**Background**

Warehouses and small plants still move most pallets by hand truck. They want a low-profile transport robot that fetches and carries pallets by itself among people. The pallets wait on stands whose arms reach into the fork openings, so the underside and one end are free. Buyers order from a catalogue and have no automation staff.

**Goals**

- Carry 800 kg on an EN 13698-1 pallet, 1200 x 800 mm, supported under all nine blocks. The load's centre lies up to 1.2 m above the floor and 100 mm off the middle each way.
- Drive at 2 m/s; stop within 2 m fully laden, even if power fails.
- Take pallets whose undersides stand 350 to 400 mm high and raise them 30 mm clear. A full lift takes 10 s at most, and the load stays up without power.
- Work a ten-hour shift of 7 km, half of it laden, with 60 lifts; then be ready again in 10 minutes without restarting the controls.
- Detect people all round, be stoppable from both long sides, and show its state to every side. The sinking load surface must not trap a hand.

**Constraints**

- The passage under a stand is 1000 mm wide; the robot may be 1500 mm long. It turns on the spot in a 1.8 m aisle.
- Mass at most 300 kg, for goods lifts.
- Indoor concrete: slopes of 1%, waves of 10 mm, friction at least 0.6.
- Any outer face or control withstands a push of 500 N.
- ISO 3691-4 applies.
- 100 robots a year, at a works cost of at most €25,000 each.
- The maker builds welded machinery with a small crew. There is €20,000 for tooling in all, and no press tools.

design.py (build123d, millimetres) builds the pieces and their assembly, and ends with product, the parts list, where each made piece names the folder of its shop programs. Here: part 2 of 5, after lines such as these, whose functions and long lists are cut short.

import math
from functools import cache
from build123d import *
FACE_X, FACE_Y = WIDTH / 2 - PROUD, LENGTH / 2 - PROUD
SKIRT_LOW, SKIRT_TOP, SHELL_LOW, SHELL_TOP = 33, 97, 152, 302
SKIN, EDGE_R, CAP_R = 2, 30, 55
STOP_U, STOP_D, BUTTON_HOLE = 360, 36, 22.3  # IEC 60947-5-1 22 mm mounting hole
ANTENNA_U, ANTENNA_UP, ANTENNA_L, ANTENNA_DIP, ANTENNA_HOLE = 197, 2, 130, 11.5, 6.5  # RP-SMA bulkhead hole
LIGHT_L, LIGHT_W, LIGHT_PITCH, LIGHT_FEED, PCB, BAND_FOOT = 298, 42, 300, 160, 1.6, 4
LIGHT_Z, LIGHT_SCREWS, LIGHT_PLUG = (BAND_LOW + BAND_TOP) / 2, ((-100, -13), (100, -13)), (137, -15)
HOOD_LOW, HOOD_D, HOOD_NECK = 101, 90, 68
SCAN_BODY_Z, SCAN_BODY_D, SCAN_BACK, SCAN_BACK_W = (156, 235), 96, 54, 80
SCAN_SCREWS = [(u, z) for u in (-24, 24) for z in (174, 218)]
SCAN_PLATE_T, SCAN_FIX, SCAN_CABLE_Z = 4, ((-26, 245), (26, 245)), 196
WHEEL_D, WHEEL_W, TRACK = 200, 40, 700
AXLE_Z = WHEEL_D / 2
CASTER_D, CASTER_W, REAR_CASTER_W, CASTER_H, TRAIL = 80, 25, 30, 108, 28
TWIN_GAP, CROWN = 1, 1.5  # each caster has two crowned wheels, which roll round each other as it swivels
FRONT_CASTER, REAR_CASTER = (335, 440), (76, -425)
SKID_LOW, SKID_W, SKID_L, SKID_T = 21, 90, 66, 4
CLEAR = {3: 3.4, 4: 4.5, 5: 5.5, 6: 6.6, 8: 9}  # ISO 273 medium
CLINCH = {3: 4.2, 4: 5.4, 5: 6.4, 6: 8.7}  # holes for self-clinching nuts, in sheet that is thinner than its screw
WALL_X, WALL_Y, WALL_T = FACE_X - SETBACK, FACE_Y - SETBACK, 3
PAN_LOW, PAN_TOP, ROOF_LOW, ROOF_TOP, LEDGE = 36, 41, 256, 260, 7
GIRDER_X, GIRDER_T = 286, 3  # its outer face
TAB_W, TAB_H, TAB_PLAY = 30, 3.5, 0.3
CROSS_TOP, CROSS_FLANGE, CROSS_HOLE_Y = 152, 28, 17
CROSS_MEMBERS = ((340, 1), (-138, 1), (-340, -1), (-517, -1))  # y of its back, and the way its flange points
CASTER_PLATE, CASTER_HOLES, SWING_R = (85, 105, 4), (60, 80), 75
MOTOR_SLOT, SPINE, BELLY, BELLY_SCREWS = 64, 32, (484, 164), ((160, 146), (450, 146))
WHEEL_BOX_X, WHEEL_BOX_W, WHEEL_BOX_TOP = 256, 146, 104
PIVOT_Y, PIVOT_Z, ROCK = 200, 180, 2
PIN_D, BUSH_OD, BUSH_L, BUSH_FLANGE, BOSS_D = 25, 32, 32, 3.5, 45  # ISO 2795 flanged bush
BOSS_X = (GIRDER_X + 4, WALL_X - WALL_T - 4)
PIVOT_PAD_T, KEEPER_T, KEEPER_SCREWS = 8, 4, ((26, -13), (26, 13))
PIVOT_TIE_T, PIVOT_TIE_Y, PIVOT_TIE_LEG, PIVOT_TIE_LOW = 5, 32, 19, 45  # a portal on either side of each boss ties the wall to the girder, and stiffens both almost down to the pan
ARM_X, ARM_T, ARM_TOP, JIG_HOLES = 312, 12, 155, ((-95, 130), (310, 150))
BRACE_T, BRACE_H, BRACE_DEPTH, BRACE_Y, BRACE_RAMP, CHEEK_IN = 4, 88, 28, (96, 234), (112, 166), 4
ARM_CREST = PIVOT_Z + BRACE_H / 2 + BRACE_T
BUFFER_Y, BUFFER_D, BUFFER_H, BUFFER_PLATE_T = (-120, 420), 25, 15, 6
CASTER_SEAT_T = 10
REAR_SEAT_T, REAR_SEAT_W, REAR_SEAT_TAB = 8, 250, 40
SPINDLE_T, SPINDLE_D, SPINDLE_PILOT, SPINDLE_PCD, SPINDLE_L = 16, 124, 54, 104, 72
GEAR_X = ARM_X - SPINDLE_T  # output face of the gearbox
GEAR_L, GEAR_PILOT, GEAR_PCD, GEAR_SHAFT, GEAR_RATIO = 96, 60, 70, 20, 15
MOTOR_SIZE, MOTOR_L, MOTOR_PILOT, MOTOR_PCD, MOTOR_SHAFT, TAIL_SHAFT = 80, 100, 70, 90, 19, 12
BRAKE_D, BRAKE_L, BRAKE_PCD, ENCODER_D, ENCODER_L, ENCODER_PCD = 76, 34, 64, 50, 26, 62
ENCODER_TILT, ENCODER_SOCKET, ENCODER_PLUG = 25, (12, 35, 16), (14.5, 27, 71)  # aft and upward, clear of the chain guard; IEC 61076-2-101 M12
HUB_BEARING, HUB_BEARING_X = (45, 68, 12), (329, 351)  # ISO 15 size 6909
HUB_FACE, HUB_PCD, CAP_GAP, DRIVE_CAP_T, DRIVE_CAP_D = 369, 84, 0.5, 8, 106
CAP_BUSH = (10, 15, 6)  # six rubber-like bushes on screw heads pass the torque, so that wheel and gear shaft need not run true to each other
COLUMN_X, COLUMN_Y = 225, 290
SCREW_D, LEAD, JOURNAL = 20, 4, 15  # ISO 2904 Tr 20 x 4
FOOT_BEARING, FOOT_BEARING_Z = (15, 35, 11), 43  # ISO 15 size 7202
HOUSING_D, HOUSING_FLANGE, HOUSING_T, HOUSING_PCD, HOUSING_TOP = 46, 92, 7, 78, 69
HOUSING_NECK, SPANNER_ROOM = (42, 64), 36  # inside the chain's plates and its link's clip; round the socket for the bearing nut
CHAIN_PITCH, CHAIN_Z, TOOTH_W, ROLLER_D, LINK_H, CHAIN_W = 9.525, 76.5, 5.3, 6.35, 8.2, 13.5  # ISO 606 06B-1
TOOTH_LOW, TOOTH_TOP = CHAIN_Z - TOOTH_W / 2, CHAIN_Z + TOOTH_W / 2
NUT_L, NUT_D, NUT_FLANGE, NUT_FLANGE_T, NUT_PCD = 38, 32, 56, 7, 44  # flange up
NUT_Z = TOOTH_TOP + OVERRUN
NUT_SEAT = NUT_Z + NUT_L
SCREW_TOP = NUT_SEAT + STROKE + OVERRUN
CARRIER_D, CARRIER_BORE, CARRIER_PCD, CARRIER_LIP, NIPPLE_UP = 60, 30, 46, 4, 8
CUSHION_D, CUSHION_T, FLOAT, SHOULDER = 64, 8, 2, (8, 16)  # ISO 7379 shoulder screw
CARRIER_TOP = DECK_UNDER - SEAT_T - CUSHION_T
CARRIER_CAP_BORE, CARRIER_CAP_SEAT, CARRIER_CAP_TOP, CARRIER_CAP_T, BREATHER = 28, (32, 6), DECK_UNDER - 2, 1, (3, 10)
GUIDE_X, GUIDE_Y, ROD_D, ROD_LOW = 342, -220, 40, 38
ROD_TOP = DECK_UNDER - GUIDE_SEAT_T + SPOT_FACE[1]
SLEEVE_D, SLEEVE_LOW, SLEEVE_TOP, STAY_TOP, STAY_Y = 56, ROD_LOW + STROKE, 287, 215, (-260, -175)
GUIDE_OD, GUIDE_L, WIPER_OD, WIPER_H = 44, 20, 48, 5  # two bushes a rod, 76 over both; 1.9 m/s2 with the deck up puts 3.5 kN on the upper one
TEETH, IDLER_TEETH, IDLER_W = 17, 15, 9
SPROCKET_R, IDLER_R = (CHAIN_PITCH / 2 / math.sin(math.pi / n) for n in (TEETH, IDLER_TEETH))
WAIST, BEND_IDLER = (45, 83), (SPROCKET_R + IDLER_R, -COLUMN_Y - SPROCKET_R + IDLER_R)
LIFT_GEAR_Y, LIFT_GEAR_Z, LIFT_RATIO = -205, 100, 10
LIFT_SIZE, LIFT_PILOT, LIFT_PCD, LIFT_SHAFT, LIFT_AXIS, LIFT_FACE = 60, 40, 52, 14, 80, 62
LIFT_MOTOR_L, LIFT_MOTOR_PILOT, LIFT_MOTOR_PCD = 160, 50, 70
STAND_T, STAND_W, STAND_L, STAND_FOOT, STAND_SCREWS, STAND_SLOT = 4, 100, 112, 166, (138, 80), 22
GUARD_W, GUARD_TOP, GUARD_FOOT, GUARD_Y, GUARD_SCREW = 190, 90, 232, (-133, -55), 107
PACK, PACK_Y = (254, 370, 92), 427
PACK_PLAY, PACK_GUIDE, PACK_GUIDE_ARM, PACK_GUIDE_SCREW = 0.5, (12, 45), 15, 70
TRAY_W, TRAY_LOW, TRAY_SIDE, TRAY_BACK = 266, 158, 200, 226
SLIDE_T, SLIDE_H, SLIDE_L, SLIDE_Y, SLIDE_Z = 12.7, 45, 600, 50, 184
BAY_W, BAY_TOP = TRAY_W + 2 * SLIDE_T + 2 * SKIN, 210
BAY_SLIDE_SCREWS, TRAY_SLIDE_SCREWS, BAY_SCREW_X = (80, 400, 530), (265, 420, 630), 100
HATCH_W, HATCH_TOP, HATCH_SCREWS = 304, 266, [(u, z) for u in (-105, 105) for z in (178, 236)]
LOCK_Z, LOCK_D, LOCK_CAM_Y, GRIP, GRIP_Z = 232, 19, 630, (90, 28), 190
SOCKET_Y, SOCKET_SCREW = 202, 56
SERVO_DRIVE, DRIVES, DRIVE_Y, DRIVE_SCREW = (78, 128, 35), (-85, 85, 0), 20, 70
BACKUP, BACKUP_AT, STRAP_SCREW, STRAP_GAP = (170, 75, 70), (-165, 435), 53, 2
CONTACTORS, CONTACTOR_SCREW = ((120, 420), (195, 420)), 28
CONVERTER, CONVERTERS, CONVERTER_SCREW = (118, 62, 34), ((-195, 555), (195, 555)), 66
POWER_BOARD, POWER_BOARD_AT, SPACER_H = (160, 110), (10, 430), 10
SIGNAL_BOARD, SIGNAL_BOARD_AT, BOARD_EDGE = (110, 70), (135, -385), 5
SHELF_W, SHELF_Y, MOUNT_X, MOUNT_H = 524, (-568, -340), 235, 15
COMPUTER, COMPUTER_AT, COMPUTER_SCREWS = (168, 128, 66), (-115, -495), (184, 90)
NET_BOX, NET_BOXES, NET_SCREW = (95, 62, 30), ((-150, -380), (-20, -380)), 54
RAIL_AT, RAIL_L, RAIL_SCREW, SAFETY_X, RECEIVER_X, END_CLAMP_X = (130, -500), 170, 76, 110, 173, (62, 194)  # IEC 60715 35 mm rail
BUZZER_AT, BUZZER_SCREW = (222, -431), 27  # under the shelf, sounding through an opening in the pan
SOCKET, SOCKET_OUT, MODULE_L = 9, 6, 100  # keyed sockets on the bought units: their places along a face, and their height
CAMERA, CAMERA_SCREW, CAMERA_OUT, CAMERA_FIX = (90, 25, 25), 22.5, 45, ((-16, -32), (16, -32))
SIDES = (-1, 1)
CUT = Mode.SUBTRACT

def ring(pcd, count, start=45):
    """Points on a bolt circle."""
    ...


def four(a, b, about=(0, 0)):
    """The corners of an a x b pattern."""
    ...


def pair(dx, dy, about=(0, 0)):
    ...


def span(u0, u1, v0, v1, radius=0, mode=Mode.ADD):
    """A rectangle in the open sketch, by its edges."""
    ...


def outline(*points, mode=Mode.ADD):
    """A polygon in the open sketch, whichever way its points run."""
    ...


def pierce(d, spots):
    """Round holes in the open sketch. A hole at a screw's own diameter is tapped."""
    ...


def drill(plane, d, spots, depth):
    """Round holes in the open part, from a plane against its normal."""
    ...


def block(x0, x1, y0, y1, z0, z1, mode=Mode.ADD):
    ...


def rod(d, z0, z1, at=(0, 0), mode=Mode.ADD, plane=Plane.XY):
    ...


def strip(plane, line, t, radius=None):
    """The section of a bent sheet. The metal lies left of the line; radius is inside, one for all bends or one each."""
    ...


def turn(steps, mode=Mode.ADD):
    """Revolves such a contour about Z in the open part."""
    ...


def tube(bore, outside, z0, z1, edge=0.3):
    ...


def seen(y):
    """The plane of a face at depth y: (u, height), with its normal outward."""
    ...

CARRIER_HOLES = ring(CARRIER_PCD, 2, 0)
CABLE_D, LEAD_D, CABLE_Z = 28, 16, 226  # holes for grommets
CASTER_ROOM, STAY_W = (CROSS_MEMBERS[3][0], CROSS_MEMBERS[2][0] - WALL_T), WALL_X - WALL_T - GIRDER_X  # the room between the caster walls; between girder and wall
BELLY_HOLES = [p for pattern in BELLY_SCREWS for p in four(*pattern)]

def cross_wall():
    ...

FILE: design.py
def make_caster_wall():
    """Carries the rear casters' seat, and keeps their dirt from the chain."""
    with BuildPart() as part:
        add(cross_wall())
        with BuildSketch(seen(0)):
            half = REAR_SEAT_TAB / 2 + TAB_PLAY
            for s in SIDES:
                span(s * REAR_CASTER[0] - half, s * REAR_CASTER[0] + half, CASTER_H, CASTER_H + REAR_SEAT_T + 2 * TAB_PLAY)
        extrude(amount=-WALL_T, mode=CUT)
        drill(Plane.XY.offset(CROSS_TOP), CLINCH[6], pair(MOUNT_X, 0, (0, CROSS_HOLE_Y)), WALL_T)
    return part.part


def make_rear_seat():
    """Takes both rear casters, so that they hold the frame against roll as well."""
    with BuildPart() as part:
        with BuildSketch():
            span(-REAR_SEAT_W / 2, REAR_SEAT_W / 2, *CASTER_ROOM)
            for x, y in pair(REAR_CASTER[0], 0, (0, REAR_CASTER[1])):
                span(x - REAR_SEAT_TAB / 2, x + REAR_SEAT_TAB / 2, CASTER_ROOM[0] - WALL_T, CASTER_ROOM[1] + WALL_T)
                pierce(8, four(*CASTER_HOLES, (x, y)))
        extrude(amount=REAR_SEAT_T)
    return part.part


def make_wheel_box():
    """Shuts the girder's notch round a front caster. X is outward."""
    with BuildPart() as part:
        depth, half, relief = GIRDER_X - GIRDER_T - WHEEL_BOX_X, WHEEL_BOX_W / 2, 3 * SKIN
        extrude(strip(Plane.XY.offset(PAN_TOP), [(depth, half), (0, half), (0, -half), (depth, -half)], SKIN), amount=WHEEL_BOX_TOP - relief - PAN_TOP)
        extrude(strip(Plane.XZ, [(depth, WHEEL_BOX_TOP), (0, WHEEL_BOX_TOP), (0, PAN_TOP)], SKIN), amount=half - relief, both=True)
    return part.part


def make_guide_stay():
    """Between girder and wall: holds the foot of a guide sleeve, and keeps the drive wheel's dirt from the rod."""
    with BuildPart() as part:
        line = [(STAY_Y[1], PAN_TOP), (STAY_Y[1], STAY_TOP), (STAY_Y[0], STAY_TOP)]
        extrude(strip(Plane.YZ, line, WALL_T), amount=STAY_W / 2, both=True)
        drill(Plane.XY.offset(STAY_TOP), SLEEVE_D + 0.4, [(GUIDE_X - GIRDER_X - STAY_W / 2, GUIDE_Y)], WALL_T)
    return part.part


def make_mirrored_guide_stay():
    with BuildPart() as part:
        add(make_guide_stay())
        mirror(about=Plane.YZ, mode=Mode.REPLACE)
    return part.part


def make_belly_plate():
    """Shuts the motors' slots in the pan."""
    with BuildPart() as part:
        with BuildSketch():
            RectangleRounded(*BELLY, 6)
            pierce(CLEAR[4], BELLY_HOLES)
        extrude(amount=-SKIN)
    return part.part


def make_pivot_pad():
    with BuildPart() as part:
        with BuildSketch():
            span(-PIVOT_TIE_Y - 8, PIVOT_TIE_Y + 8, -23, 23, 6)
            pierce(PIN_D, [(0, 0)])
            pierce(6, KEEPER_SCREWS)
        extrude(amount=PIVOT_PAD_T)
    return part.part


def make_pivot_tie():
    """Hangs from the top frame astride the bogie, between girder and wall; its legs back the two pivot pads."""
    with BuildPart() as part:
        with BuildSketch(seen(0)):
            half = STAY_W / 2
            span(-half, half, PIVOT_TIE_LOW, ROOF_LOW)
            span(PIVOT_TIE_LEG - half, half - PIVOT_TIE_LEG, 0, ARM_CREST + 5, 6, CUT)
        extrude(amount=PIVOT_TIE_T / 2, both=True)
    return part.part


def make_buffer_plate():
    with BuildPart() as part:
        with BuildSketch():
            span(GIRDER_X - ARM_X - ARM_T / 2, WALL_X - WALL_T - ARM_X - ARM_T / 2, -20, 20)
            pierce(6, [(0, 0)])
        extrude(amount=BUFFER_PLATE_T)
    return part.part


# ================================================================ Bogies
def make_bogie_arm():
    with BuildPart() as part:
        with BuildSketch(Plane.YZ):
            tail, seat, nose = BUFFER_Y[0] - 20, FRONT_CASTER[1] - CASTER_PLATE[1] / 2, FRONT_CASTER[1] + 45
            under = CASTER_H + CASTER_SEAT_T
            outline((tail, ARM_TOP), (tail, 125), (-78, 92), (-54, SKID_LOW), (54, SKID_LOW), (76, 35), (190, under), (330, under), (365, CASTER_H),
                    (seat, CASTER_H), (seat, under), (nose, under), (nose, ARM_TOP - 15), (nose - 15, ARM_TOP), (BUFFER_Y[1] - 25, ARM_TOP),
                    (BRACE_Y[1] + 4, ARM_CREST), (BRACE_Y[0], ARM_CREST), (-40, ARM_TOP))
            with Locations((0, AXLE_Z)):
                Circle(70)
            pierce(SPINDLE_PILOT, [(0, AXLE_Z)])
            pierce(8, [(y, AXLE_Z + z) for y, z in ring(SPINDLE_PCD, 4, 0)])
            pierce(BOSS_D + 0.4, [(PIVOT_Y, PIVOT_Z)])
            pierce(8.5, JIG_HOLES)
        extrude(amount=ARM_T / 2, both=True)
    return part.part


BRACE = [(y - PIVOT_Y, z) for y, z in ((BRACE_Y[0], 0), (BRACE_RAMP[0], 0), (BRACE_RAMP[1], BRACE_DEPTH), (BRACE_Y[1], BRACE_DEPTH))]  # its underside


def make_bogie_brace():
    """A strap from the arm's outer face, which holds the boss a second time. Z is the pivot's axis, and X is forward."""
    with BuildPart() as part:
        extrude(strip(Plane.XZ, BRACE, BRACE_T), amount=BRACE_H / 2, both=True)
        drill(Plane.XY.offset(BRACE_DEPTH + BRACE_T), BOSS_D + 0.4, [(0, 0)], BRACE_T)
    return part.part


def make_brace_cheek():
    with BuildPart() as part:
        with BuildSketch(Plane.XZ) as section:
            _, foot, knee, front = BRACE
            outline(foot, (front[0], 0), front, knee)
            fillet(section.vertices().sort_by_distance((*knee, 0))[0], BRACE_T)
            span(foot[0], foot[0] + BRACE_T, 0, BRACE_DEPTH, mode=CUT)
        extrude(amount=BRACE_T / 2, both=True)
    return part.part


BOSS = [(BUSH_OD, 0, 0.8), (BOSS_D, 0, 1), (BOSS_D, BOSS_X[1] - BOSS_X[0], 1), (BUSH_OD, BOSS_X[1] - BOSS_X[0], 0.8)]


def turned(steps):
    with BuildPart() as part:
        turn(steps)
    return part.part


def make_pivot_boss():
    return turned(BOSS)


def make_caster_seat():
    with BuildPart() as part:
        with BuildSketch():
            RectangleRounded(*CASTER_PLATE[:2], 6)
            pierce(8, four(*CASTER_HOLES))
        extrude(amount=CASTER_SEAT_T)
    return part.part


def make_gearbox_skid():
    with BuildPart() as part:
        half = SKID_W / 2
        extrude(strip(Plane.YZ, [(-half, 26), (-half, 0), (half, 0), (half, 26)], SKID_T), amount=SKID_L / 2, both=True)
    return part.part


PIN_START, PIN_GROOVE_D, TAP_DEPTH = GIRDER_X - GIRDER_T - PIVOT_PAD_T - 2, 19, 18
PIN_REACH = WALL_X + PIVOT_PAD_T - PIN_START  # to the keeper
PIN_L = PIN_REACH + KEEPER_T + 5
PIN = [(0, 0), (PIN_D - 0.04, 0, 1.5), (PIN_D - 0.04, PIN_L, 1), (0, PIN_L)]
PIN_GROOVE = (PIN_GROOVE_D, PIN_REACH - 0.1, PIN_REACH + KEEPER_T + 0.1)


def make_pivot_pin():
    with BuildPart() as part:
        turn(PIN)
        turn(tube(PIN_GROOVE_D, PIN_D + 1, *PIN_GROOVE[1:], 0), CUT)
        rod(8, PIN_L - TAP_DEPTH, PIN_L, mode=CUT)  # M8, for a puller
    return part.part


def make_pin_keeper():  # after DIN 15058
    with BuildPart() as part:
        with BuildSketch():
            span(PIN_GROOVE_D / 2 + 0.2, 37, -23, 23, 3)
            pierce(CLEAR[6], KEEPER_SCREWS)
        extrude(amount=KEEPER_T)
    return part.part


HUB_START, HUB_END = HUB_BEARING_X[0] - GEAR_X, HUB_BEARING_X[1] + HUB_BEARING[2] - GEAR_X
SPINDLE = [(GEAR_PILOT, 0, 0.5), (SPINDLE_D, 0, 1), (SPINDLE_D, SPINDLE_T, 1), (SPINDLE_PILOT - 0.04, SPINDLE_T), (SPINDLE_PILOT - 0.04, SPINDLE_T + ARM_T + 1, 0.8),
           (51, SPINDLE_T + ARM_T + 1), (51, HUB_START, 0.5), (HUB_BEARING[0], HUB_START), (HUB_BEARING[0], SPINDLE_L, 1), (34, SPINDLE_L, 0.5), (34, 4, 0.5), (GEAR_PILOT, 4)]
SPINDLE_GROOVE = (42.5, HUB_END, HUB_END + 1.85)  # DIN 471 45
HEAD_SINK = 7


def make_spindle():
    with BuildPart() as part:
        turn(SPINDLE)
        turn(tube(SPINDLE_GROOVE[0], HUB_BEARING[0] + 1, *SPINDLE_GROOVE[1:], 0), CUT)
        drill(Plane.XY.offset(SPINDLE_T), CLEAR[8], ring(SPINDLE_PCD, 4, 0), SPINDLE_T)
        drill(Plane.XY.offset(SPINDLE_T), CLEAR[6], ring(GEAR_PCD, 4), SPINDLE_T)
        drill(Plane.XY.offset(SPINDLE_T), 11, ring(GEAR_PCD, 4), HEAD_SINK)
    return part.part


HUB_SPACER = tube(HUB_BEARING[0] + 0.2, 51, 0, HUB_BEARING_X[1] - HUB_BEARING_X[0] - HUB_BEARING[2], 0.4)


def make_hub_spacer():
    return turned(HUB_SPACER)


CAP_SHANK, CAP_KEYED, KEYWAY = GEAR_X + 7 - HUB_FACE, GEAR_X + 43 - HUB_FACE, (6, 12.8)  # DIN 6885 for a 20 shaft
CAP_FACE = CAP_GAP + DRIVE_CAP_T
DRIVE_CAP = [(GEAR_SHAFT, CAP_SHANK, 0.8), (32, CAP_SHANK, 1), (32, CAP_GAP), (DRIVE_CAP_D, CAP_GAP, 0.4),
             (DRIVE_CAP_D, CAP_FACE, 0.8), (27, CAP_FACE, 0.8), (27, CAP_KEYED), (GEAR_SHAFT, CAP_KEYED)]


def make_drive_cap():
    """Sits on the gear shaft alone, and clears the wheel; z = 0 is the face of the wheel's hub."""
    with BuildPart() as part:
        turn(DRIVE_CAP)
        block(0, KEYWAY[1], -KEYWAY[0] / 2, KEYWAY[0] / 2, CAP_SHANK, CAP_KEYED, CUT)
        drill(Plane.XY.offset(CAP_GAP + CAP_BUSH[2]), CAP_BUSH[1], ring(HUB_PCD, 6, 0), CAP_BUSH[2])
    return part.part


# ================================================================ Lift
FOOT_TOP = FOOT_BEARING_Z + 2 * FOOT_BEARING[2]
HOUSING = [(SPANNER_ROOM, PAN_LOW, 0.5), (HOUSING_D, PAN_LOW, 0.8), (HOUSING_D, PAN_TOP), (HOUSING_FLANGE, PAN_TOP, 0.5), (HOUSING_FLANGE, PAN_TOP + HOUSING_T, 0.8), (HOUSING_D, PAN_TOP + HOUSING_T),
           (HOUSING_D, HOUSING_NECK[1], 0.5), HOUSING_NECK, (HOUSING_NECK[0], HOUSING_TOP, 0.5), (FOOT_BEARING[1], HOUSING_TOP, 0.6), (FOOT_BEARING[1], FOOT_BEARING_Z),
           (29, FOOT_BEARING_Z), (29, FOOT_BEARING_Z - 2.5), (SPANNER_ROOM, FOOT_BEARING_Z - 2.5)]
HOUSING_GROOVE = (37, FOOT_TOP, FOOT_TOP + 1.6)  # DIN 472 35


def make_bearing_housing():
    with BuildPart() as part:
        turn(HOUSING)
        rod(*HOUSING_GROOVE, mode=CUT)
        drill(Plane.XY.offset(PAN_TOP + HOUSING_T), CLEAR[5], ring(HOUSING_PCD, 4), HOUSING_T)
    return part.part


NUT_HOLES, CARRIER_LOW, NIPPLE_D = ring(NUT_PCD, 4), NUT_SEAT - CARRIER_LIP, 6
CARRIER_CAP_LOW = CARRIER_TOP - CARRIER_CAP_SEAT[1]
CARRIER = [(NUT_FLANGE + 0.2, CARRIER_LOW, 0.5), (CARRIER_D, CARRIER_LOW, 0.5), (CARRIER_D, CARRIER_TOP, 1), (CARRIER_CAP_SEAT[0], CARRIER_TOP, 0.5),
           (CARRIER_CAP_SEAT[0], CARRIER_CAP_LOW), (CARRIER_BORE, CARRIER_CAP_LOW), (CARRIER_BORE, NUT_SEAT, 0.6), (NUT_FLANGE + 0.2, NUT_SEAT)]
CARRIER_CAP = [(CARRIER_CAP_BORE, CARRIER_CAP_LOW, 1), (CARRIER_CAP_SEAT[0] - 0.08, CARRIER_CAP_LOW, 0.5), (CARRIER_CAP_SEAT[0] - 0.08, CARRIER_TOP), (CARRIER_BORE, CARRIER_TOP),
               (CARRIER_BORE, CARRIER_CAP_TOP, 0.5), (0, CARRIER_CAP_TOP), (0, CARRIER_CAP_TOP - CARRIER_CAP_T), (CARRIER_CAP_BORE, CARRIER_CAP_TOP - CARRIER_CAP_T)]


def make_carrier():
    """Its bore holds the screw's grease; the nipple on +X is reached with the deck up. The breather lies between the two screws."""
    with BuildPart() as part:
        turn(CARRIER)
        drill(Plane.XY.offset(CARRIER_TOP), 6, CARRIER_HOLES, TAP_DEPTH)
        drill(Plane.XY.offset(NUT_SEAT + TAP_DEPTH), 6, NUT_HOLES, TAP_DEPTH)
        rod(NIPPLE_D, 0, CARRIER_D, (0, NUT_SEAT + NIPPLE_UP), CUT, Plane.YZ)
        rod(BREATHER[0], 0, CARRIER_D, (0, CARRIER_TOP - BREATHER[1]), CUT, Plane.XZ)
    return part.part


def make_carrier_cap():
    """Sealed into the carrier; the cushion lies on its shoulder and covers the joint."""
    return turned(CARRIER_CAP)


def make_cushion():
    with BuildPart() as part:
        with BuildSketch():
            Circle(CUSHION_D / 2)
            pierce(CARRIER_BORE, [(0, 0)])
            pierce(SHOULDER[0] + 0.2, CARRIER_HOLES)
        extrude(amount=CUSHION_T)
    return part.part


GUIDE_TOP = SLEEVE_TOP - WIPER_H
SLEEVE = [(GUIDE_OD, SLEEVE_LOW, 0.6), (SLEEVE_D, SLEEVE_LOW, 1), (SLEEVE_D, SLEEVE_TOP, 0.5), (WIPER_OD, SLEEVE_TOP, 0.5), (WIPER_OD, GUIDE_TOP), (GUIDE_OD, GUIDE_TOP, 0.6)]


def make_guide_sleeve():
    """Welded into top frame and stay; both sleeves are then bored in one set-up."""
    return turned(SLEEVE)


WASHER_D, STOP_T, STOP_SINK = 26, 4, 11.2
STOP_WASHER = [(CLEAR[5], 0), (WASHER_D, 0, 0.5), (WASHER_D, STOP_T, 0.5), (STOP_SINK, STOP_T), (CLEAR[5], STOP_T - (STOP_SINK - CLEAR[5]) / 2)]
POST_H, POST_SPIGOT = CHAIN_Z - IDLER_W / 2 - PAN_TOP, 12
IDLER_POST = [(0, -4), (POST_SPIGOT, -4, 0.8), (POST_SPIGOT, 0), (24, 0, 0.5), (24, POST_H - 3, 1), (14, POST_H - 3), (14, POST_H, 0.3), (0, POST_H)]


def make_stop_washer():
    """On the ends of the lead screws and of the three gear shafts."""
    return turned(STOP_WASHER)


def make_idler_post():
    with BuildPart() as part:
        turn(IDLER_POST)
        rod(8, POST_H - TAP_DEPTH, POST_H, mode=CUT)
    return part.part


def hat(width, top, foot, t):
    """The line of a top-hat section that stands on z = 0."""
    return [(-foot / 2, 0), (t - width / 2, 0), (t - width / 2, top - t), (width / 2 - t, top - t), (width / 2 - t, 0), (foot / 2, 0)]


def make_motor_stand():
    """Its slots tension the chain."""
    with BuildPart() as part:
        top = LIFT_GEAR_Z - PAN_TOP
        extrude(strip(Plane.XZ, hat(STAND_W, top, STAND_FOOT, STAND_T), STAND_T), amount=STAND_L / 2, both=True)
        drill(Plane.XY.offset(top), LIFT_PILOT + 0.3, [(0, 0)], STAND_T)
        drill(Plane.XY.offset(top), CLEAR[5], ring(LIFT_PCD, 4), STAND_T)
        with BuildSketch():
            with Locations(*four(*STAND_SCREWS)):
                SlotOverall(STAND_SLOT, CLEAR[5], rotation=90)
        extrude(amount=STAND_T, mode=CUT)
    return part.part


def make_chain_guard():
    """Over the chain and its idlers where the motors' leads hang; they are tied to it."""
    with BuildPart() as part:
        top = GUARD_TOP - PAN_TOP
        extrude(strip(Plane.XZ, hat(GUARD_W, top, GUARD_FOOT, SKIN), SKIN), amount=(GUARD_Y[1] - GUARD_Y[0]) / 2, both=True)
        drill(Plane.XY.offset(top), 5, [(s * 75, y) for s in SIDES for y in (-2, 10)], SKIN)
        drill(Plane.XY.offset(SKIN), CLEAR[4], pair(GUARD_SCREW, 0), SKIN)
    return part.part


# ================================================================ Battery drawer and carriers of the electrics
BAY_FLOOR, TRAY_FLOOR, HATCH_Y = CROSS_TOP + SKIN, TRAY_LOW + SKIN, FACE_Y - SKIN
BAY_HOLES = [(s * BAY_SCREW_X, y + CROSS_HOLE_Y) for y, _ in CROSS_MEMBERS[:2] for s in SIDES]
DRIVE_HOLES = [p for x in DRIVES for p in pair(30, DRIVE_SCREW, (x, DRIVE_Y))]
SOCKET_HOLES = pair(SOCKET_SCREW, 0, (0, SOCKET_Y))
PACK_GUIDE_HOLES = pair(PACK_GUIDE_SCREW, 0, (0, PACK[1] / 2 + PACK_PLAY + PACK_GUIDE[0] / 2))


def make_battery_bay():
    with BuildPart() as part:
        back, half = CROSS_MEMBERS[1][0], BAY_W / 2
        line = [(-half, BAY_TOP), (-half, CROSS_TOP), (half, CROSS_TOP), (half, BAY_TOP)]
        extrude(strip(seen(back), line, SKIN), amount=back - SLIDE_Y - SLIDE_L)
        with BuildSketch(Plane.XY.offset(CROSS_TOP)):
            span(-130, 130, back + 32, DRIVE_Y - 80, 15)  # for the motors' cables
            span(-120, 120, 378, 582, 20)  # reaches the fuses and the power board while the drawer is out
            with Locations(*BAY_HOLES):  # set the shut drawer against its lock
                SlotOverall(11.5, CLEAR[5], rotation=90)
        extrude(amount=SKIN, mode=CUT)
        drill(Plane.XY.offset(BAY_FLOOR), CLINCH[4], DRIVE_HOLES + SOCKET_HOLES, SKIN)
        drill(Plane.YZ.offset(half), CLEAR[4], [(y, SLIDE_Z) for y in BAY_SLIDE_SCREWS], BAY_W)
    return part.part


def lock_and_grip(mode, play):
    with Locations((0, LOCK_Z)):
        Circle(LOCK_D / 2 + 0.2, mode=mode)
    with Locations((0, GRIP_Z)):
        RectangleRounded(GRIP[0] + play, GRIP[1] + play, 3, mode=mode)


def make_battery_tray():
    with BuildPart() as part:
        half = TRAY_W / 2
        extrude(strip(seen(TRAY_BACK), [(-half, TRAY_SIDE), (-half, TRAY_LOW), (half, TRAY_LOW), (half, TRAY_SIDE)], SKIN), amount=TRAY_BACK - HATCH_Y + 8)
        extrude(strip(Plane.YZ, [(TRAY_BACK, TRAY_LOW), (HATCH_Y, TRAY_LOW), (HATCH_Y, LOCK_Z + 20)], SKIN), amount=half - 8, both=True)
        drill(Plane.XY.offset(TRAY_FLOOR), CLEAR[3], [(x, PACK_Y + s * y) for s in SIDES for x, y in PACK_GUIDE_HOLES], SKIN)
        drill(Plane.XY.offset(TRAY_FLOOR), 16, BAY_HOLES[:2], SKIN)  # for the driver
        drill(Plane.YZ.offset(half), CLEAR[4], [(y, SLIDE_Z) for y in TRAY_SLIDE_SCREWS], TRAY_W)
        drill(seen(HATCH_Y - SKIN), CLINCH[4], HATCH_SCREWS, SKIN)
        with BuildSketch(seen(HATCH_Y - SKIN)):
            lock_and_grip(Mode.ADD, 0.4)
        extrude(amount=-SKIN, mode=CUT)
    return part.part


def make_front_battery_guide():
    """Leads the pack to its seat from 2.5 aside and 9.5 ahead. A pack the wrong way round stands on it by its plug, and the drawer won't shut."""
    with BuildPart() as part:
        (thick, high), side, end = PACK_GUIDE, PACK[0] / 2 + PACK_PLAY, PACK[1] / 2 + PACK_PLAY
        half, near = TRAY_W / 2 - SKIN - 0.3, end - PACK_GUIDE_ARM
        block(-half, half, near, end + thick, 0, high)
        chamfer(part.edges().filter_by(Axis.Y).group_by(Axis.Z)[0], SKIN)
        block(-side, side, 0, end, 0, high, CUT)
        with BuildSketch(Plane.XY.offset(high - 20)):
            span(-side, side, 0, end)
        with BuildSketch(Plane.XY.offset(high)):
            span(1.2 - half, half - 1.2, 0, end + thick - 3)
        loft(mode=CUT)
        drill(Plane.XY.offset(14), 2.3, PACK_GUIDE_HOLES, 14)  # for thread-forming screws
    return part.part


def make_rear_battery_guide():
    with BuildPart() as part:
        add(make_front_battery_guide())
        block(-48, 48, 0, PACK[1], 22, PACK_GUIDE[1], CUT)  # round plug and socket
    return part.part


def make_hatch():
    with BuildPart() as part:
        with BuildSketch(seen(0)):
            span(-HATCH_W / 2, HATCH_W / 2, SHELL_LOW, HATCH_TOP, 4)
            pierce(CLEAR[4], HATCH_SCREWS)
            lock_and_grip(CUT, 2.4)  # clears the grip's barbs
        extrude(amount=-SKIN)
    return part.part


def make_battery_strap():
    with BuildPart() as part:
        top, end = BACKUP[2] + STRAP_GAP + SKIN, BACKUP[0] / 2 + SKIN + 0.5
        extrude(strip(Plane.YZ, hat(BACKUP[1] + 2 * SKIN + 1, top, 2 * STRAP_SCREW + 18, SKIN), SKIN), amount=25, both=True)
        extrude(strip(Plane.XZ, [(end, top - 25), (end, top), (-end, top), (-end, top - 25)], SKIN), amount=20, both=True)
        drill(Plane.XY.offset(SKIN), CLEAR[5], pair(0, STRAP_SCREW), SKIN)
    return part.part


MOUNTS = [(s * MOUNT_X, y - CROSS_HOLE_Y) for y, _ in CROSS_MEMBERS[2:] for s in SIDES]

SHELF_HOLES = four(*COMPUTER_SCREWS, COMPUTER_AT) + [p for at in NET_BOXES for p in pair(NET_SCREW, 0, at)] + pair(RAIL_SCREW, 0, RAIL_AT)
BUZZER_HOLES = pair(0, BUZZER_SCREW, BUZZER_AT)
SIGNAL_POSTS = four(SIGNAL_BOARD[0] - 2 * BOARD_EDGE, SIGNAL_BOARD[1] - 2 * BOARD_EDGE, SIGNAL_BOARD_AT)


def make_control_shelf():
    with BuildPart() as part:
        half = SHELF_W / 2
        extrude(strip(seen(SHELF_Y[0]), [(-half, 12), (-half, -SKIN), (half, -SKIN), (half, 12)], SKIN), amount=SHELF_Y[0] - SHELF_Y[1])
        drill(Plane.XY, CLEAR[6], MOUNTS, SKIN)
        drill(Plane.XY, CLINCH[4], SHELF_HOLES + BUZZER_HOLES, SKIN)
        drill(Plane.XY, 4.2, SIGNAL_POSTS, SKIN)  # M3 clinch standoffs
    return part.part


def make_camera_bracket():
    """z = 0 is the camera's axis."""
    with BuildPart() as part:
        under = -CAMERA[2] / 2
        extrude(strip(Plane.YZ, [(0, -42), (0, under), (-CAMERA_OUT - 10, under)], WALL_T), amount=30, both=True)
        drill(seen(-WALL_T), CLEAR[5], CAMERA_FIX, WALL_T)
        drill(Plane.XY.offset(under), CLEAR[3], pair(CAMERA_SCREW, 0, (0, -CAMERA_OUT)), WALL_T)
    return part.part


def make_scanner_plate():
    """The slots level the scan plane."""
    with BuildPart() as part:
        with BuildSketch(seen(0)):
            span(-SCAN_BACK_W / 2, SCAN_BACK_W / 2, SCAN_BODY_Z[0] + 4, ROOF_LOW - 1, 4)
            pierce(CLEAR[5], SCAN_SCREWS)
            pierce(CABLE_D + 8, [(0, SCAN_CABLE_Z)])
            with Locations(*SCAN_FIX):
                SlotOverall(9, CLEAR[6], rotation=90, mode=CUT)
        extrude(amount=-SCAN_PLATE_T)
    return part.part


def board(length, width, holes):
    with BuildPart() as part:
        with BuildSketch():
            RectangleRounded(length, width, 2)
            pierce(3.2, holes)
        extrude(amount=PCB)
    return part.part


def make_power_board():
    return board(*POWER_BOARD, four(POWER_BOARD[0] - 2 * BOARD_EDGE, POWER_BOARD[1] - 2 * BOARD_EDGE))


def make_signal_board():
    return board(*SIGNAL_BOARD, four(SIGNAL_BOARD[0] - 2 * BOARD_EDGE, SIGNAL_BOARD[1] - 2 * BOARD_EDGE))


def make_light_board():
    return board(LIGHT_L, LIGHT_W, LIGHT_SCREWS)


# ================================================================ Bought: wheels, casters and what shows on the faces
def make_drive_wheel():
    """Polyurethane on a cast iron core, z = 0 in the middle of the tread."""
    with BuildPart() as part:
        face, (inner, outer), bore = HUB_FACE - TRACK / 2, (x - TRACK / 2 for x in HUB_BEARING_X), HUB_BEARING[1] - 0.02  # N7
        seat, half = inner + HUB_BEARING[2], WHEEL_W / 2
        turn([(bore, inner - 1, 0.8), (98, inner - 1), (102, -5), (150, -5), (156, -half), (WHEEL_D, -half, 3), (WHEEL_D, half, 3), (156, half), (150, 5),
              (106, 5), (102, face), (bore, face, 0.8), (bore, outer), (62, outer), (62, seat), (bore, seat)])
        drill(Plane.XY.offset(face), 6, ring(HUB_PCD, 6, 0), 16)
    return part.part


def make_caster_plate():
    with BuildPart() as part:
        with BuildSketch():
            RectangleRounded(*CASTER_PLATE[:2], 8)
            pierce(CLEAR[8], four(*CASTER_HOLES))
        extrude(amount=-CASTER_PLATE[2])
        rod(62, 0, -14)
        rod(20, 0, -22)
    return part.part


def caster_fork(width):
    with BuildPart() as part:
        axle, half = CASTER_D / 2 - CASTER_H, TWIN_GAP / 2 + width
        rod(2 * half + 15, -14.1, -22)
        for s in SIDES:
            with BuildSketch(Plane.YZ.offset(s * (half + 3))):
                outline((14, -18), (-16, -18), (-TRAIL - 11, axle + 2), (-TRAIL + 9, axle - 6))
                with Locations((-TRAIL, axle)):
                    Circle(11.5)
            extrude(amount=2, both=True)
        rod(12, -half - 7, half + 7, (-TRAIL, axle), plane=Plane.YZ)
        rod(20.1, 0, -22, mode=CUT)
    return part.part


def caster_wheel(width):
    with BuildPart() as part:
        half, edge = width / 2, CASTER_D / 2 - CROWN
        with BuildSketch(Plane.XZ):
            with BuildLine():
                side = [(edge, half), (31, half), (29, half - 4), (14, half - 4), (13, half), (6.05, half)]
                Polyline(*side, *[(r, -z) for r, z in side[::-1]])
                ThreePointArc((edge, -half), (CASTER_D / 2, 0), (edge, half))
            make_face()
        revolve(axis=Axis.Z)
    return part.part


def make_scanner():
    """Hung upside down: the hood looks out through the slot, the body lies in the shell with its back at +Y."""
    with BuildPart() as part:
        with BuildSketch(Plane.XZ):
            with BuildLine():
                Polyline((HOOD_NECK / 2, SHELL_LOW), (HOOD_NECK / 2, SCAN_BODY_Z[0]), (0, SCAN_BODY_Z[0]), (0, HOOD_LOW), (HOOD_D / 2, HOOD_LOW))
                RadiusArc((HOOD_D / 2, HOOD_LOW), (HOOD_NECK / 2, SHELL_LOW), -130)
            make_face()
        revolve(axis=Axis.Z)
        with BuildSketch(Plane.XY.offset(SCAN_BODY_Z[0])):
            Circle(SCAN_BODY_D / 2)
            outline((-46, 12), (46, 12), (SCAN_BACK_W / 2, SCAN_BACK), (-SCAN_BACK_W / 2, SCAN_BACK))
        extrude(amount=SCAN_BODY_Z[1] - SCAN_BODY_Z[0])
        with BuildSketch(Plane.YZ):  # the gusset behind the hood
            outline((20, HOOD_LOW + 14), (40, HOOD_LOW + 14), (SCAN_BACK - 1, SCAN_BODY_Z[0]), (20, SCAN_BODY_Z[0]))
        extrude(amount=20, both=True)
        drill(seen(SCAN_BACK - 9), 5, SCAN_SCREWS, 9)
    return part.part


def make_stop_button():
    """Mushroom head, collar and contact block; the panel's face is z = 0."""
    with BuildPart() as part:
        turn([(0, -14), (22, -14), (22, 0), (30, 0), (30, 6), (24, 6), (24, 9), (STOP_D, 9), (STOP_D, 20), (0, 20)])
        fillet(part.edges().group_by(Axis.Z)[-1].filter_by(GeomType.CIRCLE), 4)
        rod(20, -14, -38)
    return part.part


def make_reset_button():
    """Sunk in its collar, so that nothing presses it by chance."""
    with BuildPart() as part:
        turn([(0, -30), (19, -30), (19, -14), (22, -14), (22, 0), (25, 0), (25, 1.5, 0.5), (20, 1.5), (20, -7), (18, -7), (18, -5, 0.8), (0, -5)])
    return part.part


def make_key_switch():
    with BuildPart() as part:
        turn([(0, -30), (19, -30), (19, -14), (22, -14), (22, 0), (28, 0), (28, 3, 1), (0, 3)])
        block(-1, 1, -4, 4, -10, 3, CUT)
    return part.part


def panel_nut(bore, across, height):
    with BuildPart() as part:
        with BuildSketch():
            RegularPolygon(across / 2, 6, major_radius=False)
            pierce(bore, [(0, 0)])
        extrude(amount=height)
    return part.part


def make_antenna():
    """Hinged rod on an RP-SMA bulkhead, folded into the recess."""
    with BuildPart() as part:
        turn([(0, -12), (6.35, -12), (6.35, 0), (20, 0), (20, 3, 1), (14, 3), (14, 17, 2), (0, 17)])
        with Locations(Pos(0, 0, 10) * Rot(0, 0, ANTENNA_DIP) * Rot(0, -90, 0)):
            Cone(6, 3.5, ANTENNA_L, align=(Align.CENTER, Align.CENTER, Align.MIN))
    return part.part


# ================================================================ Bought: drive train
BRAKE_HOLES, ENCODER_EARS = ring(BRAKE_PCD, 3, 90), ring(ENCODER_PCD, 2, 90)
ENCODER_HOLES = [p for s in SIDES for p in ring(ENCODER_PCD, 2, 90 + s * ENCODER_TILT)]  # one pair for the left drive, one for the right


def keyed_shaft(d, z0, z1, key, k0, k1, mode=Mode.ADD):
    """A shaft with its DIN 6885 key on +X, or the bore and keyway that take it."""
    rod(d, z0, z1, mode=mode)
    block(0, d / 2 + key * 0.4 + 0.2 * (mode == CUT), -key / 2, key / 2, k0, k1, mode)


def square(size, z0, z1, corner, plane=Plane.XY):
    with BuildSketch(plane.offset(z0)) as section:
        Rectangle(size, size)
        chamfer(section.vertices(), corner)
    extrude(section.sketch, amount=z1 - z0)


def make_wheel_gearbox():
    """The output face is z = 0."""
    with BuildPart() as part:
        rod(GEAR_PILOT, 0, 3)
        rod(MOTOR_SIZE, 0, 30 - GEAR_L)
        square(MOTOR_SIZE, -GEAR_L, 30 - GEAR_L, 4)
        rod(40.1, -GEAR_L, -54.9, mode=CUT)
        rod(30.1, -54.9, -50.1, mode=CUT)
        rod(40.1, -50.1, 0.1, mode=CUT)
        rod(25.1, 0, 3, mode=CUT)
        rod(MOTOR_PILOT, -GEAR_L, 4 - GEAR_L, mode=CUT)
        drill(Plane.XY, 6, ring(GEAR_PCD, 4), 14)
        drill(Plane.XY.offset(15 - GEAR_L), 6, ring(MOTOR_PCD, 4), 15)
    return part.part


def make_wheel_gear_output():
    with BuildPart() as part:
        rod(30, -54.9, -50)
        rod(40, -50, 0)
        rod(25, 0, 7)
        keyed_shaft(GEAR_SHAFT, 7, 41, KEYWAY[0], 10, 38)
        rod(5, 25, 41, mode=CUT)
    return part.part


def gear_input(shaft, key, depth):
    """z = 0 is the motor's flange."""
    with BuildPart() as part:
        rod(2 * shaft + 2, 5, depth + 6)
        keyed_shaft(shaft, 5, depth + 1, key, 5, depth + 1, CUT)
    return part.part


def servo(size, length, pilot, pcd, screw, shaft):
    """Housing, winding and feedback of a servo motor, with its two sockets on -X; the flange is z = 0."""
    with BuildPart() as part:
        rod(pilot, 0, 3)
        square(size, -8, 0, 4)
        square(size, -length, -8, size / 4 + 3.5)
        for z in (-35, 16 - length):
            block(-size / 2 - 12, 0, -10, 10, z - 9, z + 9)
        rod(shaft + 2, -length, 3, mode=CUT)
        rod(size / 2 + 0.6, 20 - length, -14, mode=CUT)
        drill(Plane.XY, CLEAR[screw], ring(pcd, 4), 8)
    return part.part


def rotor(size, length, shaft, key, reach):
    with BuildPart() as part:
        rod(shaft + 1.9, -length, 5)
        rod(size / 2, 20.1 - length, -14.1)
        keyed_shaft(shaft, 5, reach, key, 8, reach - 2)
    return part.part


def make_wheel_motor():
    with BuildPart() as part:
        add(servo(MOTOR_SIZE, MOTOR_L, MOTOR_PILOT, MOTOR_PCD, 6, MOTOR_SHAFT))
        drill(Plane.XY.offset(10 - MOTOR_L), 4, BRAKE_HOLES, 10)
    return part.part


def make_wheel_rotor():
    with BuildPart() as part:
        add(rotor(MOTOR_SIZE, MOTOR_L, MOTOR_SHAFT, 6, 35))
        keyed_shaft(TAIL_SHAFT, -MOTOR_L, 3 - MOTOR_L - BRAKE_L - ENCODER_L, 4, -MOTOR_L - 2, 5 - MOTOR_L - BRAKE_L - ENCODER_L)
    return part.part


def make_brake():
    """Magnet body, springs and armature."""
    with BuildPart() as part:
        rod(BRAKE_D, 0, -BRAKE_L)
        rod(52.4, 0, -13.1, mode=CUT)
        rod(TAIL_SHAFT + 6, 0, -BRAKE_L, mode=CUT)
        drill(Plane.XY, CLEAR[4], BRAKE_HOLES, BRAKE_L)
        drill(Plane.XY.offset(8 - BRAKE_L), 3, ENCODER_HOLES, 8)
    return part.part


def make_brake_disc():
    with BuildPart() as part:
        rod(52, -7, -13)
        rod(24, -1, -13)
        keyed_shaft(TAIL_SHAFT, -1, -13, 4, -1, -13, CUT)
    return part.part


def make_safety_encoder():
    with BuildPart() as part:
        with BuildSketch():
            SlotOverall(ENCODER_PCD + 9, 12, rotation=90)
            pierce(CLEAR[3], ENCODER_EARS)
        extrude(amount=-2)
        rod(ENCODER_D, 0, -ENCODER_L)
        rod(ENCODER_SOCKET[0], 0, -ENCODER_SOCKET[1], (0, -ENCODER_SOCKET[2]), plane=Plane.YZ)
        rod(20.1, 0, -ENCODER_L + 1, mode=CUT)
    return part.part


def make_encoder_plug():
    """Moulded onto its lead; z is the distance from the encoder's axis."""
    (d, near, far), (socket, reach, _) = ENCODER_PLUG, ENCODER_SOCKET
    return turned([(socket, near), (d, near, 0.5), (d, far - 14), (8, far), (0, far), (0, reach), (socket, reach)])


def make_encoder_hub():
    with BuildPart() as part:
        rod(20, 1.1 - ENCODER_L, -1)
        keyed_shaft(TAIL_SHAFT, -ENCODER_L, -1, 4, -ENCODER_L, -1, CUT)
    return part.part


def bearing_ring(size, outer):
    """The inner ring, or the outer ring with balls and seals."""
    bore, outside, width = size
    split = bore + (outside - bore) / 3
    if not outer:
        return turned(tube(bore, split, 0, width))
    land = outside - (outside - bore) / 3
    return turned([(split + 0.05, 0.5), (land, 0.5), (land, 0), (outside, 0, 0.5), (outside, width, 0.5), (land, width), (land, width - 0.5), (split + 0.05, width - 0.5)])


def circlip(bore, outside, t):
    with BuildPart() as part:
        with BuildSketch():
            Circle(outside / 2)
            pierce(bore, [(0, 0)])
            span(0, outside, -2.5, 2.5, mode=CUT)
        extrude(amount=t)
    return part.part


def make_pivot_bush():
    tight = BUSH_OD + 0.05  # s7 in an H7 bore
    return turned([(PIN_D, -BUSH_FLANGE, 0.5), (39, -BUSH_FLANGE), (39, 0), (tight, 0), (tight, BUSH_L, 0.8), (PIN_D, BUSH_L, 0.5)])


def rubber_mount(d, height, stud, length, tapped=False):
    """The stud points to -z from z = 0."""
    with BuildPart() as part:
        rod(d, 0, height)
        rod(stud, 0, -length)
        if tapped:
            rod(stud, height - 8, height, mode=CUT)
    return part.part


# ================================================================ Bought: lift
def make_lead_screw():
    """Rolled, with machined ends; the thread is left plain."""
    with BuildPart() as part:
        keyed_shaft(JOURNAL, PAN_LOW, TOOTH_TOP, 5, FOOT_TOP + 2, TOOTH_TOP - 1)
        rod(SCREW_D, TOOTH_TOP, SCREW_TOP)
        rod(5, SCREW_TOP - 16, SCREW_TOP, mode=CUT)
    return part.part


def make_lead_nut():
    with BuildPart() as part:
        under = NUT_SEAT - NUT_FLANGE_T
        turn([(SCREW_D + 0.05, NUT_Z), (NUT_D, NUT_Z, 0.8), (NUT_D, under), (NUT_FLANGE, under), (NUT_FLANGE, NUT_SEAT, 0.5), (SCREW_D + 0.05, NUT_SEAT)])
        drill(Plane.XY.offset(NUT_SEAT), CLEAR[6], NUT_HOLES, NUT_FLANGE_T)
    return part.part


def make_grease_nipple():
    return turned([(0, -8), (NIPPLE_D + 0.04, -8, 0.5), (NIPPLE_D + 0.04, 0), (4.5, 0), (1.5, -1.5), (0, -1.5)])


def make_guide_rod():
    return turned([(0, ROD_LOW), (ROD_D - 0.04, ROD_LOW, 1.5), (ROD_D - 0.04, ROD_TOP, 0.5), (8, ROD_TOP), (8, ROD_TOP - 22), (0, ROD_TOP - 22)])


def make_shoulder_screw():
    """z = 0 is the shoulder."""
    with BuildPart() as part:
        d, length = SHOULDER
        turn([(0, -11), (6, -11, 0.6), (6, 0), (d, 0), (d, length), (13, length), (13, length + 5.5, 0.6), (0, length + 5.5)])
        with BuildSketch(Plane.XY.offset(length + 5.5)):
            RegularPolygon(2, 6, major_radius=False)
        extrude(amount=-3.3, mode=CUT)
    return part.part


def make_lock_nut():
    with BuildPart() as part:
        turn([(JOURNAL, -6), (25, -6, 0.5), (25, -1), (21, 0), (JOURNAL, 0)])
        with PolarLocations(12.5, 4):
            Box(4, 4, 14, mode=CUT)
    return part.part


def teeth(count):
    """A toothed disc about the chain's plane."""
    radius = CHAIN_PITCH / 2 / math.sin(math.pi / count)
    with BuildPart() as part:
        with BuildSketch(Plane.XY.offset(TOOTH_LOW)):
            Circle(radius + 2)
            with PolarLocations(radius + 1.5, count):
                SlotOverall(ROLLER_D + 3.2, ROLLER_D + 0.2, mode=CUT)
        extrude(amount=TOOTH_W)
    return part.part


def make_screw_sprocket():
    with BuildPart() as part:
        add(teeth(TEETH))
        turn([(0, FOOT_TOP), (21, FOOT_TOP), (21, FOOT_TOP + 2), (28, FOOT_TOP + 2), (28, TOOTH_LOW), (0, TOOTH_LOW)])
        keyed_shaft(JOURNAL, FOOT_TOP, TOOTH_TOP, 5, FOOT_TOP, TOOTH_TOP, CUT)
    return part.part


GRUB_Z = TOOTH_TOP + 6


def make_motor_sprocket():
    with BuildPart() as part:
        add(teeth(TEETH))
        rod(30, TOOTH_TOP, GRUB_Z + 4.5)
        rod(24, TOOTH_TOP, LIFT_GEAR_Z - 3)
        keyed_shaft(LIFT_SHAFT, TOOTH_LOW, LIFT_GEAR_Z, 5, TOOTH_LOW, LIFT_GEAR_Z, CUT)
        rod(5, 0, 16, (0, GRUB_Z), CUT, Plane.XZ)
    return part.part


def make_idler():
    with BuildPart() as part:
        add(teeth(IDLER_TEETH))
        rod(28, CHAIN_Z - IDLER_W / 2 + 0.5, CHAIN_Z + IDLER_W / 2 - 0.5)
        rod(15.05, PAN_TOP, LIFT_GEAR_Z, mode=CUT)
    return part.part


# The wheels in the order in which the chain meets them: centre, pitch radius, and +1 if it passes them anticlockwise.
CHAIN_WHEELS = [((COLUMN_X, COLUMN_Y), SPROCKET_R, 1), ((-COLUMN_X, COLUMN_Y), SPROCKET_R, 1), ((-WAIST[0], WAIST[1]), IDLER_R, -1), ((-WAIST[0], -WAIST[1]), IDLER_R, -1),
                ((-COLUMN_X, -COLUMN_Y), SPROCKET_R, 1), ((-BEND_IDLER[0], BEND_IDLER[1]), IDLER_R, 1), ((0, LIFT_GEAR_Y), SPROCKET_R, -1), (BEND_IDLER, IDLER_R, 1),
                ((COLUMN_X, -COLUMN_Y), SPROCKET_R, 1), ((WAIST[0], -WAIST[1]), IDLER_R, -1), (WAIST, IDLER_R, -1)]


def chain_runs(out=0):
    """The straight runs of the pitch line, or of a line so far outside it."""
    runs = []
    for (a, ra, wa), (b, rb, wb) in zip(CHAIN_WHEELS, CHAIN_WHEELS[1:] + CHAIN_WHEELS[:1]):
        gap = Vector(b) - Vector(a)
        way = gap.normalized().rotate(Axis.Z, math.degrees(math.asin((wa * ra - wb * rb) / gap.length)))
        right = Vector(way.Y, -way.X)
        runs.append((Vector(a) + right * (wa * ra + out), Vector(b) + right * (wb * rb + out)))
    return runs


def make_chain():
    """Side plates as two bands that are as wide as the chain over its pins, with every third roller of the straight runs between them."""
    with BuildPart() as part:
        with BuildSketch(Plane.XY.offset(TOOTH_TOP + 0.05), Plane.XY.offset(CHAIN_Z - CHAIN_W / 2)):
            for out, mode in ((LINK_H / 2, Mode.ADD), (-LINK_H / 2, CUT)):
                runs = chain_runs(out)
                with BuildLine():
                    for (a, b), (c, _) in zip(runs, runs[1:] + runs[:1]):
                        Line(a, b)
                        TangentArc(b, c, tangent=b - a)
                make_face(mode=mode)
        extrude(amount=(CHAIN_W - TOOTH_W) / 2 - 0.05, dir=(0, 0, 1))
        with BuildSketch(Plane.XY.offset(TOOTH_LOW - 0.05)):
            with Locations(*[a + (b - a).normalized() * k * CHAIN_PITCH for a, b in chain_runs() for k in range(2, int((b - a).length / CHAIN_PITCH) - 1, 3)]):
                Circle(ROLLER_D / 2)
        extrude(amount=TOOTH_W + 0.1)
    return part.part


def make_lift_gearbox():
    """The output face is z = 0, and looks down; the motor's flange looks to +X."""
    with BuildPart() as part:
        motor, half = Plane.YZ.shift_origin((0, 0, LIFT_AXIS)), LIFT_SIZE / 2
        rod(LIFT_PILOT, 0, -3)
        rod(LIFT_SIZE, 0, LIFT_AXIS - half)
        square(LIFT_SIZE, -half, LIFT_FACE, 3, motor)
        rod(30.1, -3, LIFT_AXIS - 15.5, mode=CUT)
        rod(30.1, 0, LIFT_FACE, mode=CUT, plane=motor)
        rod(30.1, -16, 0, mode=CUT, plane=motor)
        rod(30.1, LIFT_AXIS - 16, LIFT_AXIS, mode=CUT)
        rod(LIFT_MOTOR_PILOT, LIFT_FACE - 4, LIFT_FACE, mode=CUT, plane=motor)
        drill(Plane.XY.offset(12), 5, ring(LIFT_PCD, 4), 12)
        drill(motor.offset(LIFT_FACE), 5, ring(LIFT_MOTOR_PCD, 4), 12)
    return part.part


def make_lift_gear_output():
    with BuildPart() as part:
        rod(30, -3, LIFT_AXIS - 15.5)
        keyed_shaft(LIFT_SHAFT, -3, -25, 5, -5, -23)
        rod(5, -25, -9, mode=CUT)
    return part.part


def make_lift_gear_input():
    with BuildPart() as part:
        add(gear_input(LIFT_SHAFT, 5, 30))
        rod(30, 36, LIFT_FACE + 15.9)
    return part.part


def make_limit_switch():
    """M12 x 1 barrel; the sensing face is z = 0."""
    return turned([(0, 0), (10.5, 0), (10.5, 2), (12, 2), (12, 45), (8, 45), (8, 50), (0, 50)])


# ================================================================ Bought: batteries, drawer fittings and control gear
PLUG_Z, CONVERTER_PORT, STUD_X, CONTACTOR_H = 205, 45, 11, 68


def make_main_battery():
    with BuildPart() as part:
        with BuildSketch():
            RectangleRounded(*PACK[:2], 8)
        extrude(amount=PACK[2])
        chamfer(part.edges().group_by(Axis.Z)[0] + part.edges().group_by(Axis.Z)[-1], 3)
        for y in (-130, 130):  # hand grips
            block(-55, 55, y - 22, y + 22, PACK[2] - 24, PACK[2], CUT)
            block(-55, 55, y - 6, y + 6, PACK[2] - 7, PACK[2] - 1)
        block(-35, 35, -PACK[1] / 2 - 22, -PACK[1] / 2, PLUG_Z - TRAY_FLOOR - 12, PLUG_Z - TRAY_FLOOR + 12)
    return part.part


def eared(length, width, height, holes, d, ear=3):
    """A case on a base plate that reaches out to its screw holes."""
    with BuildPart() as part:
        with BuildSketch():
            RectangleRounded(max(length, 2 * max(x for x, _ in holes) + 12), max(width, 2 * max(y for _, y in holes) + 12), 3)
            pierce(CLEAR[d], holes)
        extrude(amount=ear)
        with BuildSketch():
            RectangleRounded(length, width, 3)
        extrude(amount=height)
    return part.part


def finned(length, width, height, holes, d):
    with BuildPart() as part:
        add(eared(length, width, height, holes, d))
        with Locations((0, 0, height)):
            with GridLocations(12, 1, int(length / 12) - 1, 1):
                Box(7, width, 12, mode=CUT)
    return part.part


def socketed(case, width, ports, faces=(1,)):
    """A case with a row of keyed sockets on its front, or on front and back."""
    places, z = ports
    with BuildPart() as part:
        add(case)
        with Locations(*[(x, s * width / 2, z) for x in places for s in faces]):
            Box(SOCKET, 2 * SOCKET_OUT, SOCKET)
    return part.part


def make_converter():
    with BuildPart() as part:
        add(finned(*CONVERTER, pair(CONVERTER_SCREW, 0), 5))
        with Locations(*pair(CONVERTER_PORT, 0)):
            Box(16, 16, CONVERTER[2] + SOCKET_OUT, align=(Align.CENTER, Align.CENTER, Align.MIN))
    return part.part


def make_battery_socket():
    with BuildPart() as part:
        z, face = PLUG_Z - BAY_FLOOR, PACK_Y - PACK[1] / 2 - SOCKET_Y
        add(eared(90, 36, z + 20, pair(SOCKET_SCREW, 0), 4))
        block(-45, 45, 0, face - 1, z - 20, z + 20)
        block(-35.2, 35.2, face - 22.5, face, z - 12.2, z + 12.2, CUT)
    return part.part


def make_contactor():
    with BuildPart() as part:
        add(eared(20, 20, 3, pair(0, CONTACTOR_SCREW), 5))
        rod(42, 0, 58)
        for s in SIDES:
            rod(8, 58, CONTACTOR_H, (s * STUD_X, 0))
    return part.part


def make_backup_battery():
    with BuildPart() as part:
        Box(*BACKUP, align=(Align.CENTER, Align.CENTER, Align.MIN))
        chamfer(part.edges().filter_by(Axis.X), 3)
    return part.part


def make_buzzer():
    with BuildPart() as part:
        add(eared(14, 14, 3, pair(0, BUZZER_SCREW), 4))
        rod(42, 0, 30)
        rod(8, 24, 30, mode=CUT)
    return part.part


def make_din_rail():
    with BuildPart() as part:
        extrude(strip(Plane.YZ, [(-17.5, 6.5), (-13.5, 6.5), (-13.5, 0), (13.5, 0), (13.5, 6.5), (17.5, 6.5)], 1, 0.8), amount=RAIL_L / 2, both=True)
        drill(Plane.XY.offset(1), CLEAR[4], pair(RAIL_SCREW, 0), 1)
    return part.part


def rail_module(width, height, length=MODULE_L):
    """Its clip hooks under both lips of the rail."""
    with BuildPart() as part:
        with BuildSketch(Plane.YZ):
            span(-length / 2, length / 2, 4, height - 25)
            span(18 - length / 2, length / 2 - 18, 4, height)
            span(-17.5, 17.5, 6.5, 7.5, mode=CUT)
            span(-16.8, 16.8, 4, 7.5, mode=CUT)
        extrude(amount=width / 2, both=True)
    return part.part


SLIDE_LUG = 12
